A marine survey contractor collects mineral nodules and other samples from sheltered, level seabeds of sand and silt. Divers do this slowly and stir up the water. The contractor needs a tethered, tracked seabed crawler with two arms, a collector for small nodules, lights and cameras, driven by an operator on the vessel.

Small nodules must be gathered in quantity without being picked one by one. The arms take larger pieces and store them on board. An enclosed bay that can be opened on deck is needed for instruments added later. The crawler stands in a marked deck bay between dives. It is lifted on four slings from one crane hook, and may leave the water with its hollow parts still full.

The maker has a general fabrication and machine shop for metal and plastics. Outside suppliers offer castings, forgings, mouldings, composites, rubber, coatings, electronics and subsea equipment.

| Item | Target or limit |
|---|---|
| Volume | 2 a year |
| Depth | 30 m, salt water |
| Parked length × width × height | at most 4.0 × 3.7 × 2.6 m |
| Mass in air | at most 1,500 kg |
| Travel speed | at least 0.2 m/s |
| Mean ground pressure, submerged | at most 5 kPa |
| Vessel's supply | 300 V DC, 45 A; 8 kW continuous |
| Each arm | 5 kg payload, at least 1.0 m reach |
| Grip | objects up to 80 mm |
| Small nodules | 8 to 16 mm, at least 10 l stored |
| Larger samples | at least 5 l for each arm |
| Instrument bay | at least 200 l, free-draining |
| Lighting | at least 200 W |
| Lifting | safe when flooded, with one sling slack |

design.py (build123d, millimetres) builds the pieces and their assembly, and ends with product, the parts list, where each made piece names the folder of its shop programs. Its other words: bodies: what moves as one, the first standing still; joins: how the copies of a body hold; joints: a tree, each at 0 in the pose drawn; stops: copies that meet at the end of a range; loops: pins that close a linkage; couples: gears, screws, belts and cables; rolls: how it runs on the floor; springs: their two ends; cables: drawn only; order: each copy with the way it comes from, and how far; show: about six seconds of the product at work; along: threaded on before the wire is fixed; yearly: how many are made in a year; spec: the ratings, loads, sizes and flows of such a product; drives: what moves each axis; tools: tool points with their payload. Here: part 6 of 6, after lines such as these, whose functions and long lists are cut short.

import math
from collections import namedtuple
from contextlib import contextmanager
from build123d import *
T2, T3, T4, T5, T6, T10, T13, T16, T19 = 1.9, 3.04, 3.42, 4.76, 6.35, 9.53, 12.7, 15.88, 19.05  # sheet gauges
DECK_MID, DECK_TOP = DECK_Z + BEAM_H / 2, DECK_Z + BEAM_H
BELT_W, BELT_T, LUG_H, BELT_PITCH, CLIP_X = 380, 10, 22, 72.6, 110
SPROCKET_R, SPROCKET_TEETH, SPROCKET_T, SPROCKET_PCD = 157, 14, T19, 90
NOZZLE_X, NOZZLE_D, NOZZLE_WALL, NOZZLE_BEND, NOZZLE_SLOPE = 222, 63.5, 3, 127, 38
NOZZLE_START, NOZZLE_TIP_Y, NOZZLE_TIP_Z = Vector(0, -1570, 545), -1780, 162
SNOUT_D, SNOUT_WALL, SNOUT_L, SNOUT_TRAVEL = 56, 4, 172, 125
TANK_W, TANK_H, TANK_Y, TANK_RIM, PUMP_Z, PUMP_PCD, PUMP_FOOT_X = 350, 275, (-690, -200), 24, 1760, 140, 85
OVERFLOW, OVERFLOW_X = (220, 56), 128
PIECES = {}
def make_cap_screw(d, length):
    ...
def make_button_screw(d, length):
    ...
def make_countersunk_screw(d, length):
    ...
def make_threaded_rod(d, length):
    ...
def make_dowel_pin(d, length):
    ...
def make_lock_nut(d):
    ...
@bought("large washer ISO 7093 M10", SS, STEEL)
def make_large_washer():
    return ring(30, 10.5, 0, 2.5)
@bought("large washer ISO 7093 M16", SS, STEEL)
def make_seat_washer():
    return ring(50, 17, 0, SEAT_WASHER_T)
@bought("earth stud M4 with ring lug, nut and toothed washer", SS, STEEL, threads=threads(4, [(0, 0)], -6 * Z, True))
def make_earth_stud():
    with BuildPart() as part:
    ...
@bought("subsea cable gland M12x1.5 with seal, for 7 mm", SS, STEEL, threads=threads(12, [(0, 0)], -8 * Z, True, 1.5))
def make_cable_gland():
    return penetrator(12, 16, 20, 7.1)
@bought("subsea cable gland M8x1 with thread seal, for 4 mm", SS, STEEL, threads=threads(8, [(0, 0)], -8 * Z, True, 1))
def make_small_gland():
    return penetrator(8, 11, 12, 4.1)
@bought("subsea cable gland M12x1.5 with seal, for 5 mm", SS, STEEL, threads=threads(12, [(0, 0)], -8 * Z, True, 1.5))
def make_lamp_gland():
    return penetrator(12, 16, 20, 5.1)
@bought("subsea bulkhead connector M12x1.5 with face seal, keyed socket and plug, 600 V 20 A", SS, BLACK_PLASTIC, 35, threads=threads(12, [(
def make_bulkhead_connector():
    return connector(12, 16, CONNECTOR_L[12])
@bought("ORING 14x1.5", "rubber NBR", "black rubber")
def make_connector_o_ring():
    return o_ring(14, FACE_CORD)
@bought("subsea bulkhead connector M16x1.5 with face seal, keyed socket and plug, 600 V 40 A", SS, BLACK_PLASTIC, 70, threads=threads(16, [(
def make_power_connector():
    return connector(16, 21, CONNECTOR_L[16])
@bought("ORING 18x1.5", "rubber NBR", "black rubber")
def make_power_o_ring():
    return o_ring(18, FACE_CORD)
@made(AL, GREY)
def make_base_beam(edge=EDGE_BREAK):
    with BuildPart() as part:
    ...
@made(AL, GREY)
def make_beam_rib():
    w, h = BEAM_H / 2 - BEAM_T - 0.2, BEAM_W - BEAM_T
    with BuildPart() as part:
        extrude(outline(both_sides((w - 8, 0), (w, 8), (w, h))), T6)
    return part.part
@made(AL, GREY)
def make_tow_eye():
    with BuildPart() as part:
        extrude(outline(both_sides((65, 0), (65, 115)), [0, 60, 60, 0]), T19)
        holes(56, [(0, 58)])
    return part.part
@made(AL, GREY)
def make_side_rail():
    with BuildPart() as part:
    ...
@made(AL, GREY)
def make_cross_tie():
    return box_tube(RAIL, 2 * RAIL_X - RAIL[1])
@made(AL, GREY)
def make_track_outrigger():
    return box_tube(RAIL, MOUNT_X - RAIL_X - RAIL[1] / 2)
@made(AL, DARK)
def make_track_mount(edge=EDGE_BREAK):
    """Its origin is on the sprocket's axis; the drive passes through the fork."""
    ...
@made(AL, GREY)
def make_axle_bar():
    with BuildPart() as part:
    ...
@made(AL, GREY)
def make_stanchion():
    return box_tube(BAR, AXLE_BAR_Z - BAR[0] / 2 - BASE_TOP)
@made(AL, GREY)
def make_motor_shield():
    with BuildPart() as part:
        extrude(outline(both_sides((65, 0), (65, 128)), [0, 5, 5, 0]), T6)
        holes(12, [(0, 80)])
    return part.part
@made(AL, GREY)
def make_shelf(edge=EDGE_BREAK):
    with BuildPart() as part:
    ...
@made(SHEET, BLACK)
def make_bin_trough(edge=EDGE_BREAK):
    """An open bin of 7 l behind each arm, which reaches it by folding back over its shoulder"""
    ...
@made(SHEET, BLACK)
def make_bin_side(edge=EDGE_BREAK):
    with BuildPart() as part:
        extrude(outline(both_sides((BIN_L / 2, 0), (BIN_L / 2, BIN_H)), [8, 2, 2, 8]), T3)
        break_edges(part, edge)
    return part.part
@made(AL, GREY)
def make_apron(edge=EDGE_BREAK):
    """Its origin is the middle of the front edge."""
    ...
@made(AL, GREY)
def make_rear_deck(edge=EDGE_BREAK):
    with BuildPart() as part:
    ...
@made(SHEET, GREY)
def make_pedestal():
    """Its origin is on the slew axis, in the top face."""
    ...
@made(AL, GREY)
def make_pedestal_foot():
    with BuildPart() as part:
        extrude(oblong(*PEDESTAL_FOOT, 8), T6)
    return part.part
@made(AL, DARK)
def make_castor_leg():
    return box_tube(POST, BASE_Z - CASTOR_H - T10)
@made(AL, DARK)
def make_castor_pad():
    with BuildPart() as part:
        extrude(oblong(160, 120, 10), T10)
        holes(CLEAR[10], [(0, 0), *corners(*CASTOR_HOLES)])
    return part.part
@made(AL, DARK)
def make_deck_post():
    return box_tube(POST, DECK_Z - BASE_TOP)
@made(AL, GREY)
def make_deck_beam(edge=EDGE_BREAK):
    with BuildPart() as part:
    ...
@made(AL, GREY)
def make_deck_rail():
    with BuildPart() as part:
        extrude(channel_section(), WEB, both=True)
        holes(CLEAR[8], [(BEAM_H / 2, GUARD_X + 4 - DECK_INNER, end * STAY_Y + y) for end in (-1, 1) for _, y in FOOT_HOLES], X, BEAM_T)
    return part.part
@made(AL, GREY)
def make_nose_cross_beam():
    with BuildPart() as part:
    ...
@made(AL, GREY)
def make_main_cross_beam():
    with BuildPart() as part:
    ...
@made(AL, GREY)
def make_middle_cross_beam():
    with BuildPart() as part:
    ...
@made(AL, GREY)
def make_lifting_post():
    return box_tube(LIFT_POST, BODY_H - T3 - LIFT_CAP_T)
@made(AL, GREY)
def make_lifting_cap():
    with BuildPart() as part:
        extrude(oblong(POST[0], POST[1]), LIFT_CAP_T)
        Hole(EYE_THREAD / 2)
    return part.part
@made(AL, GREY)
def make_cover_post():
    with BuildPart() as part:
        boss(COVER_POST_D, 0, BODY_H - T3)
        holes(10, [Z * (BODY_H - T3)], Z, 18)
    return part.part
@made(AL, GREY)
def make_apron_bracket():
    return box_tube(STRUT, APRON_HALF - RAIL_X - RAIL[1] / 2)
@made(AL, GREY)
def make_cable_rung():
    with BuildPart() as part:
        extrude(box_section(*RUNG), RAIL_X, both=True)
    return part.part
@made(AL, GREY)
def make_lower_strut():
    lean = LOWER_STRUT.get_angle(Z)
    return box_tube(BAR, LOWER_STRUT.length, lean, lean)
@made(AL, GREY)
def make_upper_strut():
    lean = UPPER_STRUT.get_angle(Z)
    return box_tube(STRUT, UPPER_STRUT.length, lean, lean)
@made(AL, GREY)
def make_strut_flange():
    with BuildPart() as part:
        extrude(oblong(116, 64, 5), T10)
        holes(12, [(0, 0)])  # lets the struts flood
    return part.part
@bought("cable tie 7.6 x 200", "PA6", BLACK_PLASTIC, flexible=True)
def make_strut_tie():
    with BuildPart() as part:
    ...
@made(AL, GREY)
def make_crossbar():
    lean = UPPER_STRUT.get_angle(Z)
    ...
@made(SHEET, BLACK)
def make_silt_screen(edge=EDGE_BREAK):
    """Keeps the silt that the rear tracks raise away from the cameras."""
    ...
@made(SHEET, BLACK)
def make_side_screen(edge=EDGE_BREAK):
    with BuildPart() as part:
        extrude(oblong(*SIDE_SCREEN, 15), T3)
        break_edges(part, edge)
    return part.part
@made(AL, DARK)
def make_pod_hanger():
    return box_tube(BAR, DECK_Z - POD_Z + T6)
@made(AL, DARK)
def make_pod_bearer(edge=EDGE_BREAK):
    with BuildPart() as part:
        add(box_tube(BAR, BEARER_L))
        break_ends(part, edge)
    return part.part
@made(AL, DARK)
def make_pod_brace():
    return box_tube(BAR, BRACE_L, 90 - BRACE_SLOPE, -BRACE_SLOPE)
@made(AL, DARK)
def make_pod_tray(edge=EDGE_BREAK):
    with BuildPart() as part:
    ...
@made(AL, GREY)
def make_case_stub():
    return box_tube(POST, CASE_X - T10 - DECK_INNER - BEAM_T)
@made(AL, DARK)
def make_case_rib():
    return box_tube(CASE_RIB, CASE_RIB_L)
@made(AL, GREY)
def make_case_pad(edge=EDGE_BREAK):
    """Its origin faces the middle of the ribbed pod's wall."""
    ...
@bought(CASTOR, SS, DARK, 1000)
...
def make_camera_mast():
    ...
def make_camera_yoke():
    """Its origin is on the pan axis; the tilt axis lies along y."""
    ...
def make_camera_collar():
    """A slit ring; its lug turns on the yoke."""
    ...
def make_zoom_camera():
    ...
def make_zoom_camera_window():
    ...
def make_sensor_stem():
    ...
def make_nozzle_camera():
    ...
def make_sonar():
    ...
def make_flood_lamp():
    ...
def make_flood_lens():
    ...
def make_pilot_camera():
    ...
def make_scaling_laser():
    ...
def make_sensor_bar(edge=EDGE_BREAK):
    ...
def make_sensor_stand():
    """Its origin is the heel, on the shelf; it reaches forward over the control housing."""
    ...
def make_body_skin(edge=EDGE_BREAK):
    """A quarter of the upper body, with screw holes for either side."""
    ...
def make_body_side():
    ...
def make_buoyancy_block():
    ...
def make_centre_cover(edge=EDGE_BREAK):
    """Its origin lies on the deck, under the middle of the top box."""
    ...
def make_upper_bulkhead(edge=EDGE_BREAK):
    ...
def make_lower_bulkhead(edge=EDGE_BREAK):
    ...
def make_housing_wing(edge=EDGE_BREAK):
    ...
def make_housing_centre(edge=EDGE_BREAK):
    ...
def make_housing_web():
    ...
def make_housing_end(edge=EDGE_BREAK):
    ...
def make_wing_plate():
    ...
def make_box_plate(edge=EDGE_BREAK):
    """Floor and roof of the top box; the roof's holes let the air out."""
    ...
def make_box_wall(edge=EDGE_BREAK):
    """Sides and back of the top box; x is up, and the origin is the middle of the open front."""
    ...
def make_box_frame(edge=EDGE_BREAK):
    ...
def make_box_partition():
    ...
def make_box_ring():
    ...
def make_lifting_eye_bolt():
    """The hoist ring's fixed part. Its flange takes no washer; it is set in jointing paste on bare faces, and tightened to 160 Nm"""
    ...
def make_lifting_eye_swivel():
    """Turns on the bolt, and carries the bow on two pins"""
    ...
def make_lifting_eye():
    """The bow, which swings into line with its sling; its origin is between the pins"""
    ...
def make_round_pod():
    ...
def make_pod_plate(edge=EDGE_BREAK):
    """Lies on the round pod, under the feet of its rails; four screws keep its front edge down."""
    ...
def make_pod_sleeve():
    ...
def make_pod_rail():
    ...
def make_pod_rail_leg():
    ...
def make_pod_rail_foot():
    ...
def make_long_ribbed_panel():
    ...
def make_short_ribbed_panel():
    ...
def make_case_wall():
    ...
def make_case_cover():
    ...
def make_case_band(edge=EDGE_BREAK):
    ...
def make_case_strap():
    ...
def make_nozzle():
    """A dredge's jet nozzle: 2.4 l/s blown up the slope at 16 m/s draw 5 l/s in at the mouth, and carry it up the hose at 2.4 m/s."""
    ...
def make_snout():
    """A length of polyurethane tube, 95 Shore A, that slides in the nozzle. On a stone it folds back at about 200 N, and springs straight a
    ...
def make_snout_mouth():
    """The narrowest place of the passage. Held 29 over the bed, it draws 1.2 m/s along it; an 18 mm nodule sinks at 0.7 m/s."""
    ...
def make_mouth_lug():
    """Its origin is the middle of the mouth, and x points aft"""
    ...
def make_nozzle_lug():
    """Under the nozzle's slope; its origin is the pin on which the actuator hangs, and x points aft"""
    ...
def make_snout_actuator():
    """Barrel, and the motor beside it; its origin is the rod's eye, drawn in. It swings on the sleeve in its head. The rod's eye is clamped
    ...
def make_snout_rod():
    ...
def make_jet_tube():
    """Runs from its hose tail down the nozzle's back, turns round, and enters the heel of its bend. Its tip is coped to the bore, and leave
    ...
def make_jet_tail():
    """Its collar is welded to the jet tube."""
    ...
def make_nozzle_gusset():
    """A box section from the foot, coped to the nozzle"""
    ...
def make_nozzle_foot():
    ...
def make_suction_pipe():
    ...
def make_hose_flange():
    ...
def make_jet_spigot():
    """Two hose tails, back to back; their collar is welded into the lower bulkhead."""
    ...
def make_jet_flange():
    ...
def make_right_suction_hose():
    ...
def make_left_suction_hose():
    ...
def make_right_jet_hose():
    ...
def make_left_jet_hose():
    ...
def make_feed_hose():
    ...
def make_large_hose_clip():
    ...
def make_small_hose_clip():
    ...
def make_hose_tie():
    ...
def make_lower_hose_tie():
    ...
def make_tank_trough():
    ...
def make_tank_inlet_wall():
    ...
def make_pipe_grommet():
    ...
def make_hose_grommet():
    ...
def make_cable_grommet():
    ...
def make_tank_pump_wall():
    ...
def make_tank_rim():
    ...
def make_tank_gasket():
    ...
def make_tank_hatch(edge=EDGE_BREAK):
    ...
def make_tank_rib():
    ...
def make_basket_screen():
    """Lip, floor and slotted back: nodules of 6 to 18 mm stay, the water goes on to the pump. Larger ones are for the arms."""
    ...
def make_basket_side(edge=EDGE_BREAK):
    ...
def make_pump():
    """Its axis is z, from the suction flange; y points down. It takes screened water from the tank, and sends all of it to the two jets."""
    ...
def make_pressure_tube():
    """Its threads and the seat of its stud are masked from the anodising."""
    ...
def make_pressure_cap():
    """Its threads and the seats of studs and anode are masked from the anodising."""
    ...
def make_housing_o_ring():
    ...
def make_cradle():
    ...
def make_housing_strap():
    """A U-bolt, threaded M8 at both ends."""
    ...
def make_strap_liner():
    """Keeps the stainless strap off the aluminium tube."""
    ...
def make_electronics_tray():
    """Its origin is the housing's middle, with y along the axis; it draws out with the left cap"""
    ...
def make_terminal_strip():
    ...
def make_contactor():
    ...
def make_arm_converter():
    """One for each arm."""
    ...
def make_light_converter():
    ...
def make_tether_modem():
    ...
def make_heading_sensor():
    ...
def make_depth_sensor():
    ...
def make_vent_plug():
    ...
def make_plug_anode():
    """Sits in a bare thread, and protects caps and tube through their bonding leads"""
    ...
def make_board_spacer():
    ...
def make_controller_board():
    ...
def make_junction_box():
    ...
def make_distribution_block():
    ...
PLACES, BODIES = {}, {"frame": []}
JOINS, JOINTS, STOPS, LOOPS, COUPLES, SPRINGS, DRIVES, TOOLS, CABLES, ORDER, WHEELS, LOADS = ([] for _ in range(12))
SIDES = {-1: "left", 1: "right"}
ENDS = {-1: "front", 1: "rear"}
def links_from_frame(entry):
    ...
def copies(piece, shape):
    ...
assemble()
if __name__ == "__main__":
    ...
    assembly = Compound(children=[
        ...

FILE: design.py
        *copies("Finger", make_finger()),  # Finger
        *copies("Back tine", make_back_tine()),  # Back tine
        *copies("Jaw actuator", make_jaw_actuator()),  # Jaw actuator
        *copies("Jaw rod", make_jaw_rod()),  # Jaw rod
        *copies("Post foot", make_post_foot()),  # Post foot
        *copies("Post leg", make_post_leg()),  # Post leg
        *copies("Post knee", make_post_knee()),  # Post knee
        *copies("Post plate", make_post_plate()),  # Post plate
        *copies("Post rung", make_post_rung()),  # Post rung
        *copies("Post head", make_post_head()),  # Post head
        *copies("Post stem", make_post_stem()),  # Post stem
        *copies("Post collar", make_post_collar()),  # Post collar
        *copies("Post lug", make_post_lug()),  # Post lug
        *copies("Tilt bracket", make_tilt_bracket()),  # Tilt bracket
        *copies("Panel tray", make_panel_tray()),  # Panel tray
        *copies("First light frame", make_first_light_frame()),  # First light frame
        *copies("Second light frame", make_second_light_frame()),  # Second light frame
        *copies("Third light frame", make_third_light_frame()),  # Third light frame
        *copies("Fourth light frame", make_fourth_light_frame()),  # Fourth light frame
        *copies("Panel mask", make_panel_mask()),  # Panel mask
        *copies("Panel window", make_panel_window()),  # Panel window
        *copies("LED strip", make_led_strip()),  # LED strip
        *copies("Lamp body", make_lamp_body()),  # Lamp body
        *copies("Lamp gasket", make_lamp_gasket()),  # Lamp gasket
        *copies("Lamp window", make_lamp_window()),  # Lamp window
        *copies("Lamp face", make_lamp_face()),  # Lamp face
        *copies("Lamp bezel", make_lamp_bezel()),  # Lamp bezel
        *copies("LED spot", make_led_spot()),  # LED spot
        *copies("Lamp hanger", make_lamp_hanger()),  # Lamp hanger
        *copies("Clamp base", make_clamp_base()),  # Clamp base
        *copies("Clamp cap", make_clamp_cap()),  # Clamp cap
        *copies("Camera mast", make_camera_mast()),  # Camera mast
        *copies("Camera yoke", make_camera_yoke()),  # Camera yoke
        *copies("Camera collar", make_camera_collar()),  # Camera collar
        *copies("Zoom camera", make_zoom_camera()),  # Zoom camera
        *copies("Zoom camera window", make_zoom_camera_window()),  # Zoom camera window
        *copies("Sensor stem", make_sensor_stem()),  # Sensor stem
        *copies("Nozzle camera", make_nozzle_camera()),  # Nozzle camera
        *copies("Sonar", make_sonar()),  # Sonar
        *copies("Flood lamp", make_flood_lamp()),  # Flood lamp
        *copies("Flood lens", make_flood_lens()),  # Flood lens
        *copies("Pilot camera", make_pilot_camera()),  # Pilot camera
        *copies("Scaling laser", make_scaling_laser()),  # Scaling laser
        *copies("Sensor bar", make_sensor_bar()),  # Sensor bar
        *copies("Sensor stand", make_sensor_stand()),  # Sensor stand
        *copies("Body skin", make_body_skin()),  # Body skin
        *copies("Body side", make_body_side()),  # Body side
        *copies("Buoyancy block", make_buoyancy_block()),  # Buoyancy block
        *copies("Centre cover", make_centre_cover()),  # Centre cover
        *copies("Upper bulkhead", make_upper_bulkhead()),  # Upper bulkhead
        *copies("Lower bulkhead", make_lower_bulkhead()),  # Lower bulkhead
        *copies("Housing wing", make_housing_wing()),  # Housing wing
        *copies("Housing centre", make_housing_centre()),  # Housing centre
        *copies("Housing web", make_housing_web()),  # Housing web
        *copies("Housing end", make_housing_end()),  # Housing end
        *copies("Wing plate", make_wing_plate()),  # Wing plate
        *copies("Box plate", make_box_plate()),  # Box plate
        *copies("Box wall", make_box_wall()),  # Box wall
        *copies("Box frame", make_box_frame()),  # Box frame
        *copies("Box partition", make_box_partition()),  # Box partition
        *copies("Box ring", make_box_ring()),  # Box ring
        *copies("Lifting eye bolt", make_lifting_eye_bolt()),  # Lifting eye bolt
        *copies("Lifting eye swivel", make_lifting_eye_swivel()),  # Lifting eye swivel
        *copies("Lifting eye", make_lifting_eye()),  # Lifting eye
        *copies("Round pod", make_round_pod()),  # Round pod
        *copies("Pod plate", make_pod_plate()),  # Pod plate
        *copies("Pod sleeve", make_pod_sleeve()),  # Pod sleeve
        *copies("Pod rail", make_pod_rail()),  # Pod rail
        *copies("Pod rail leg", make_pod_rail_leg()),  # Pod rail leg
        *copies("Pod rail foot", make_pod_rail_foot()),  # Pod rail foot
        *copies("Long ribbed panel", make_long_ribbed_panel()),  # Long ribbed panel
        *copies("Short ribbed panel", make_short_ribbed_panel()),  # Short ribbed panel
        *copies("Case wall", make_case_wall()),  # Case wall
        *copies("Case cover", make_case_cover()),  # Case cover
        *copies("Case band", make_case_band()),  # Case band
        *copies("Case strap", make_case_strap()),  # Case strap
        *copies("Nozzle", make_nozzle()),  # Nozzle
        *copies("Snout", make_snout()),  # Snout
        *copies("Snout mouth", make_snout_mouth()),  # Snout mouth
        *copies("Mouth lug", make_mouth_lug()),  # Mouth lug
        *copies("Nozzle lug", make_nozzle_lug()),  # Nozzle lug
        *copies("Snout actuator", make_snout_actuator()),  # Snout actuator
        *copies("Snout rod", make_snout_rod()),  # Snout rod
        *copies("Jet tube", make_jet_tube()),  # Jet tube
        *copies("Jet tail", make_jet_tail()),  # Jet tail
        *copies("Nozzle gusset", make_nozzle_gusset()),  # Nozzle gusset
        *copies("Nozzle foot", make_nozzle_foot()),  # Nozzle foot
        *copies("Suction pipe", make_suction_pipe()),  # Suction pipe
        *copies("Hose flange", make_hose_flange()),  # Hose flange
        *copies("Jet spigot", make_jet_spigot()),  # Jet spigot
        *copies("Jet flange", make_jet_flange()),  # Jet flange
        *copies("Right suction hose", make_right_suction_hose()),  # Right suction hose
        *copies("Left suction hose", make_left_suction_hose()),  # Left suction hose
        *copies("Right jet hose", make_right_jet_hose()),  # Right jet hose
        *copies("Left jet hose", make_left_jet_hose()),  # Left jet hose
        *copies("Feed hose", make_feed_hose()),  # Feed hose
        *copies("Large hose clip", make_large_hose_clip()),  # Large hose clip
        *copies("Small hose clip", make_small_hose_clip()),  # Small hose clip
        *copies("Hose tie", make_hose_tie()),  # Hose tie
        *copies("Lower hose tie", make_lower_hose_tie()),  # Lower hose tie
        *copies("Tank trough", make_tank_trough()),  # Tank trough
        *copies("Tank inlet wall", make_tank_inlet_wall()),  # Tank inlet wall
        *copies("Pipe grommet", make_pipe_grommet()),  # Pipe grommet
        *copies("Hose grommet", make_hose_grommet()),  # Hose grommet
        *copies("Cable grommet", make_cable_grommet()),  # Cable grommet
        *copies("Tank pump wall", make_tank_pump_wall()),  # Tank pump wall
        *copies("Tank rim", make_tank_rim()),  # Tank rim
        *copies("Tank gasket", make_tank_gasket()),  # Tank gasket
        *copies("Tank hatch", make_tank_hatch()),  # Tank hatch
        *copies("Tank rib", make_tank_rib()),  # Tank rib
        *copies("Basket screen", make_basket_screen()),  # Basket screen
        *copies("Basket side", make_basket_side()),  # Basket side
        *copies("Pump", make_pump()),  # Pump
        *copies("Pressure tube", make_pressure_tube()),  # Pressure tube
        *copies("Pressure cap", make_pressure_cap()),  # Pressure cap
        *copies("Housing O-ring", make_housing_o_ring()),  # Housing O-ring
        *copies("Cradle", make_cradle()),  # Cradle
        *copies("Housing strap", make_housing_strap()),  # Housing strap
        *copies("Strap liner", make_strap_liner()),  # Strap liner
        *copies("Electronics tray", make_electronics_tray()),  # Electronics tray
        *copies("Terminal strip", make_terminal_strip()),  # Terminal strip
        *copies("Contactor", make_contactor()),  # Contactor
        *copies("Arm converter", make_arm_converter()),  # Arm converter
        *copies("Light converter", make_light_converter()),  # Light converter
        *copies("Tether modem", make_tether_modem()),  # Tether modem
        *copies("Heading sensor", make_heading_sensor()),  # Heading sensor
        *copies("Depth sensor", make_depth_sensor()),  # Depth sensor
        *copies("Vent plug", make_vent_plug()),  # Vent plug
        *copies("Plug anode", make_plug_anode()),  # Plug anode
        *copies("Board spacer", make_board_spacer()),  # Board spacer
        *copies("Controller board", make_controller_board()),  # Controller board
        *copies("Junction box", make_junction_box()),  # Junction box
        *copies("Distribution block", make_distribution_block()),  # Distribution block
        *copies("Button screw M4x12", make_button_screw(4, 12)),  # Button screw M4x12
        *copies("Button screw M4x8", make_button_screw(4, 8)),  # Button screw M4x8
        *copies("Cap screw M3x8", make_cap_screw(3, 8)),  # Cap screw M3x8
        *copies("Cap screw M5x25", make_cap_screw(5, 25)),  # Cap screw M5x25
        *copies("Lock nut M8", make_lock_nut(8)),  # Lock nut M8
        *copies("Cap screw M8x25 with thread lock", make_cap_screw(8, 25)),  # Cap screw M8x25 with thread lock
        *copies("Cap screw M6x16 with thread lock", make_cap_screw(6, 16)),  # Cap screw M6x16 with thread lock
        *copies("Threaded rod M8x310", make_threaded_rod(8, 310)),  # Threaded rod M8x310
        *copies("Button screw M4x10", make_button_screw(4, 10)),  # Button screw M4x10
        *copies("Cap screw M10x25 with thread lock", make_cap_screw(10, 25)),  # Cap screw M10x25 with thread lock
        *copies("Cap screw M10x40 with thread lock", make_cap_screw(10, 40)),  # Cap screw M10x40 with thread lock
        *copies("Cap screw M16x35 with thread lock", make_cap_screw(16, 35)),  # Cap screw M16x35 with thread lock
        *copies("Cap screw M12x30 with thread lock", make_cap_screw(12, 30)),  # Cap screw M12x30 with thread lock
        *copies("Cap screw M8x16 with thread lock", make_cap_screw(8, 16)),  # Cap screw M8x16 with thread lock
        *copies("Threaded rod M16x440", make_threaded_rod(16, 440)),  # Threaded rod M16x440
        *copies("Lock nut M16", make_lock_nut(16)),  # Lock nut M16
        *copies("Cap screw M12x45", make_cap_screw(12, 45)),  # Cap screw M12x45
        *copies("Lock nut M12", make_lock_nut(12)),  # Lock nut M12
        *copies("Cap screw M6x16", make_cap_screw(6, 16)),  # Cap screw M6x16
        *copies("Cap screw M10x20", make_cap_screw(10, 20)),  # Cap screw M10x20
        *copies("Cap screw M8x14", make_cap_screw(8, 14)),  # Cap screw M8x14
        *copies("Cap screw M8x25", make_cap_screw(8, 25)),  # Cap screw M8x25
        *copies("Cap screw M8x65", make_cap_screw(8, 65)),  # Cap screw M8x65
        *copies("Cap screw M8x20", make_cap_screw(8, 20)),  # Cap screw M8x20
        *copies("Button screw M6x12", make_button_screw(6, 12)),  # Button screw M6x12
        *copies("Button screw M8x20", make_button_screw(8, 20)),  # Button screw M8x20
        *copies("Cap screw M6x25", make_cap_screw(6, 25)),  # Cap screw M6x25
        *copies("Lock nut M6", make_lock_nut(6)),  # Lock nut M6
        *copies("Cap screw M8x35", make_cap_screw(8, 35)),  # Cap screw M8x35
        *copies("Cap screw M8x16", make_cap_screw(8, 16)),  # Cap screw M8x16
        *copies("Button screw M5x12", make_button_screw(5, 12)),  # Button screw M5x12
        *copies("Cap screw M10x30", make_cap_screw(10, 30)),  # Cap screw M10x30
        *copies("Lock nut M10", make_lock_nut(10)),  # Lock nut M10
        *copies("Cap screw M10x35", make_cap_screw(10, 35)),  # Cap screw M10x35
        *copies("Cap screw M6x12", make_cap_screw(6, 12)),  # Cap screw M6x12
        *copies("Threaded rod M12x515", make_threaded_rod(12, 515)),  # Threaded rod M12x515
        *copies("Countersunk screw M5x16", make_countersunk_screw(5, 16)),  # Countersunk screw M5x16
        *copies("Cap screw M10x45", make_cap_screw(10, 45)),  # Cap screw M10x45
        *copies("Cap screw M5x30", make_cap_screw(5, 30)),  # Cap screw M5x30
        *copies("Cap screw M5x40", make_cap_screw(5, 40)),  # Cap screw M5x40
        *copies("Threaded rod M8x25", make_threaded_rod(8, 25)),  # Threaded rod M8x25
        *copies("Button screw M4x25", make_button_screw(4, 25)),  # Button screw M4x25
        *copies("Dowel pin 6x16", make_dowel_pin(6, 16)),  # Dowel pin 6x16
        *copies("Cap screw M4x25 with thread lock", make_cap_screw(4, 25)),  # Cap screw M4x25 with thread lock
        *copies("Dowel pin 4x10", make_dowel_pin(4, 10)),  # Dowel pin 4x10
        *copies("Countersunk screw M4x16 with thread lock", make_countersunk_screw(4, 16)),  # Countersunk screw M4x16 with thread lock
        *copies("Cap screw M6x30 with thread lock", make_cap_screw(6, 30)),  # Cap screw M6x30 with thread lock
        *copies("Cap screw M8x20 with thread lock", make_cap_screw(8, 20)),  # Cap screw M8x20 with thread lock
        *copies("Button screw M6x16 with thread lock", make_button_screw(6, 16)),  # Button screw M6x16 with thread lock
        *copies("Cap screw M5x25 with thread lock", make_cap_screw(5, 25)),  # Cap screw M5x25 with thread lock
        *copies("Button screw M5x20 with thread lock", make_button_screw(5, 20)),  # Button screw M5x20 with thread lock
        *copies("Dowel pin 8x40", make_dowel_pin(8, 40)),  # Dowel pin 8x40
        *copies("Dowel pin 6x22", make_dowel_pin(6, 22)),  # Dowel pin 6x22
        *copies("Button screw M5x12 with thread lock", make_button_screw(5, 12)),  # Button screw M5x12 with thread lock
        *copies("Cap screw M8x30", make_cap_screw(8, 30)),  # Cap screw M8x30
        *copies("Button screw M6x16", make_button_screw(6, 16)),  # Button screw M6x16
        *copies("Cap screw M10x16 with thread lock", make_cap_screw(10, 16)),  # Cap screw M10x16 with thread lock
        *copies("Cap screw M6x30", make_cap_screw(6, 30)),  # Cap screw M6x30
    ])

product = {
    "name": "Tracked underwater seabed crawler",
    "yearly": 2,

    "pieces": PIECES,
    "bodies": BODIES,
    "joins": JOINS,
    "joints": sorted(JOINTS, key=links_from_frame),
    "stops": STOPS,
    "loops": LOOPS,
    "couples": COUPLES,
    "springs": SPRINGS,
    # The tracks are open: nobody stands by them while it has power.
    "rolls": {"along": [0, -1, 0], "wheels": WHEELS[1:]},
    "drives": DRIVES,
    "tools": TOOLS,
    # Rails. 300 V DC, 45 A (26 A rated, 42 A with every drive at its peak): from the surface cabinet by the tether, through the junction box to the power housing
    #   and its 50 A contactor, on two cables: 3 x 1.5 mm2 for the pump (10 A), 3 x 6 mm2 for tracks and converters (16 A, 32 A peak).
    #   The cabinet has the main fuse and the insulation monitor; each branch has a fuse in the terminal strips.
    #   The earth core goes to the pump, to studs on the frame and each drive cap, and to the terminal strips; from these, leads go to studs on both trays and all four caps, and on to the tubes.
    #   48 V, 2 x 20 A: a converter for each arm (8 A, 17 A peak), behind the contactor. 24 V, 16 A: light converter, ahead of it.
    #   Both go by the two 9 mm link cables (4 x 1.5 mm2 and a pair) to the control housing.
    # Track motors (3 A, 6 A peak), with brake and resolver: a driver in each drive cap, on its own 7 mm cable (300 V, 24 V, RS-485) from the power housing.
    # Pump (10 A): the driver in the power housing, on a 7 mm cable.
    # Slew, shoulder, elbow (2 A, 5 A peak), with brake, encoder and leak sensor: the ring driver in each module, by plugged leads. Wrist and jaw (1 A) have theirs built in.
    #   7 mm cables (2 x 1.5 mm2 for 48 V, RS-485) run from the control housing from joint to joint, and a 4 mm one on from the elbow and through the hollow wrist.
    #   Housings, track drives and joints have bulkhead connectors, so that each comes off the crawler closed.
    # Snout actuators (24 V, 0.3 A, 0.6 A peak), with driver and position sensor built in: a 4 mm cable each (24 V, RS-485) from the lower distribution block.
    # Lamps and panels (10 A): two switches on the controller board, through the two distribution blocks. Cameras, lasers, sonar: 24 V and the modem, the same way.
    # Depth sensor and leak probe: inputs of the controller board. Heading sensor: 24 V and RS-485, from the terminal strip.
    # Stop: the button is on the surface cabinet and cuts the tether's 300 V; the board drops the contactor on a leak or a lost link. All brakes then set.
    "cables": CABLES,
    "order": ORDER,
    "show": [
        {"move": {f"{side} snout": SNOUT_TRAVEL for side in SIDES.values()}, "seconds": 0.4},
        {"move": {"roll": round(math.radians(240) * (SPROCKET_R + BELT_T / 2)), **{f"{end} {side} track": 240 for end in ENDS.values() for side in SIDES.values()},
                  "left slew": 22, "left shoulder": -10, "left elbow": 20}, "seconds": 1.2, "steady": True},
        {"move": {"right shoulder": 66, "right elbow": -85, "right jaw": 2.1, "left elbow": 160, "left wrist": 90}, "seconds": 1.1},
        {"move": {"right slew": -20, "right wrist": 90, "left shoulder": -4, "left elbow": 162, "left jaw": 2.1}, "seconds": 0.5},
        {"move": {"right jaw": -1.5, "left jaw": -2}, "seconds": 0.4},
        {"move": {"right slew": 0, "right shoulder": 0, "right elbow": 0, "right wrist": 0, "left shoulder": -10, "left elbow": 20, "left wrist": 0}, "seconds": 1.1},
        {"move": {"left slew": 0, "left shoulder": 0, "left elbow": 0}, "seconds": 0.4},
        {"move": {"left slew": -2, "left elbow": -32}, "seconds": 0.4},
        {"move": {"left shoulder": -55}, "seconds": 0.5},
        {"move": {"left slew": -16, "left shoulder": -80, "left elbow": -20}, "seconds": 0.5},
        {"move": {"left jaw": 2.1}, "seconds": 0.4},  # over the sample bin
    ],
    "spec": {"grams": 1200000, "volts": 300, "watts": 8000, "ip": 68, "depth_m": 30, "use": "underwater, salt water",
             "loads": LOADS,
             "flows": [{"of": "water", "bar": 0.3, "in": [side * NOZZLE_X, NOZZLE_TIP_Y, NOZZLE_TIP_Z + 20], "out": [side * OVERFLOW_X, TANK_Y[1] - T5, DECK_TOP + TANK_H / 2]} for side in SIDES]},
}
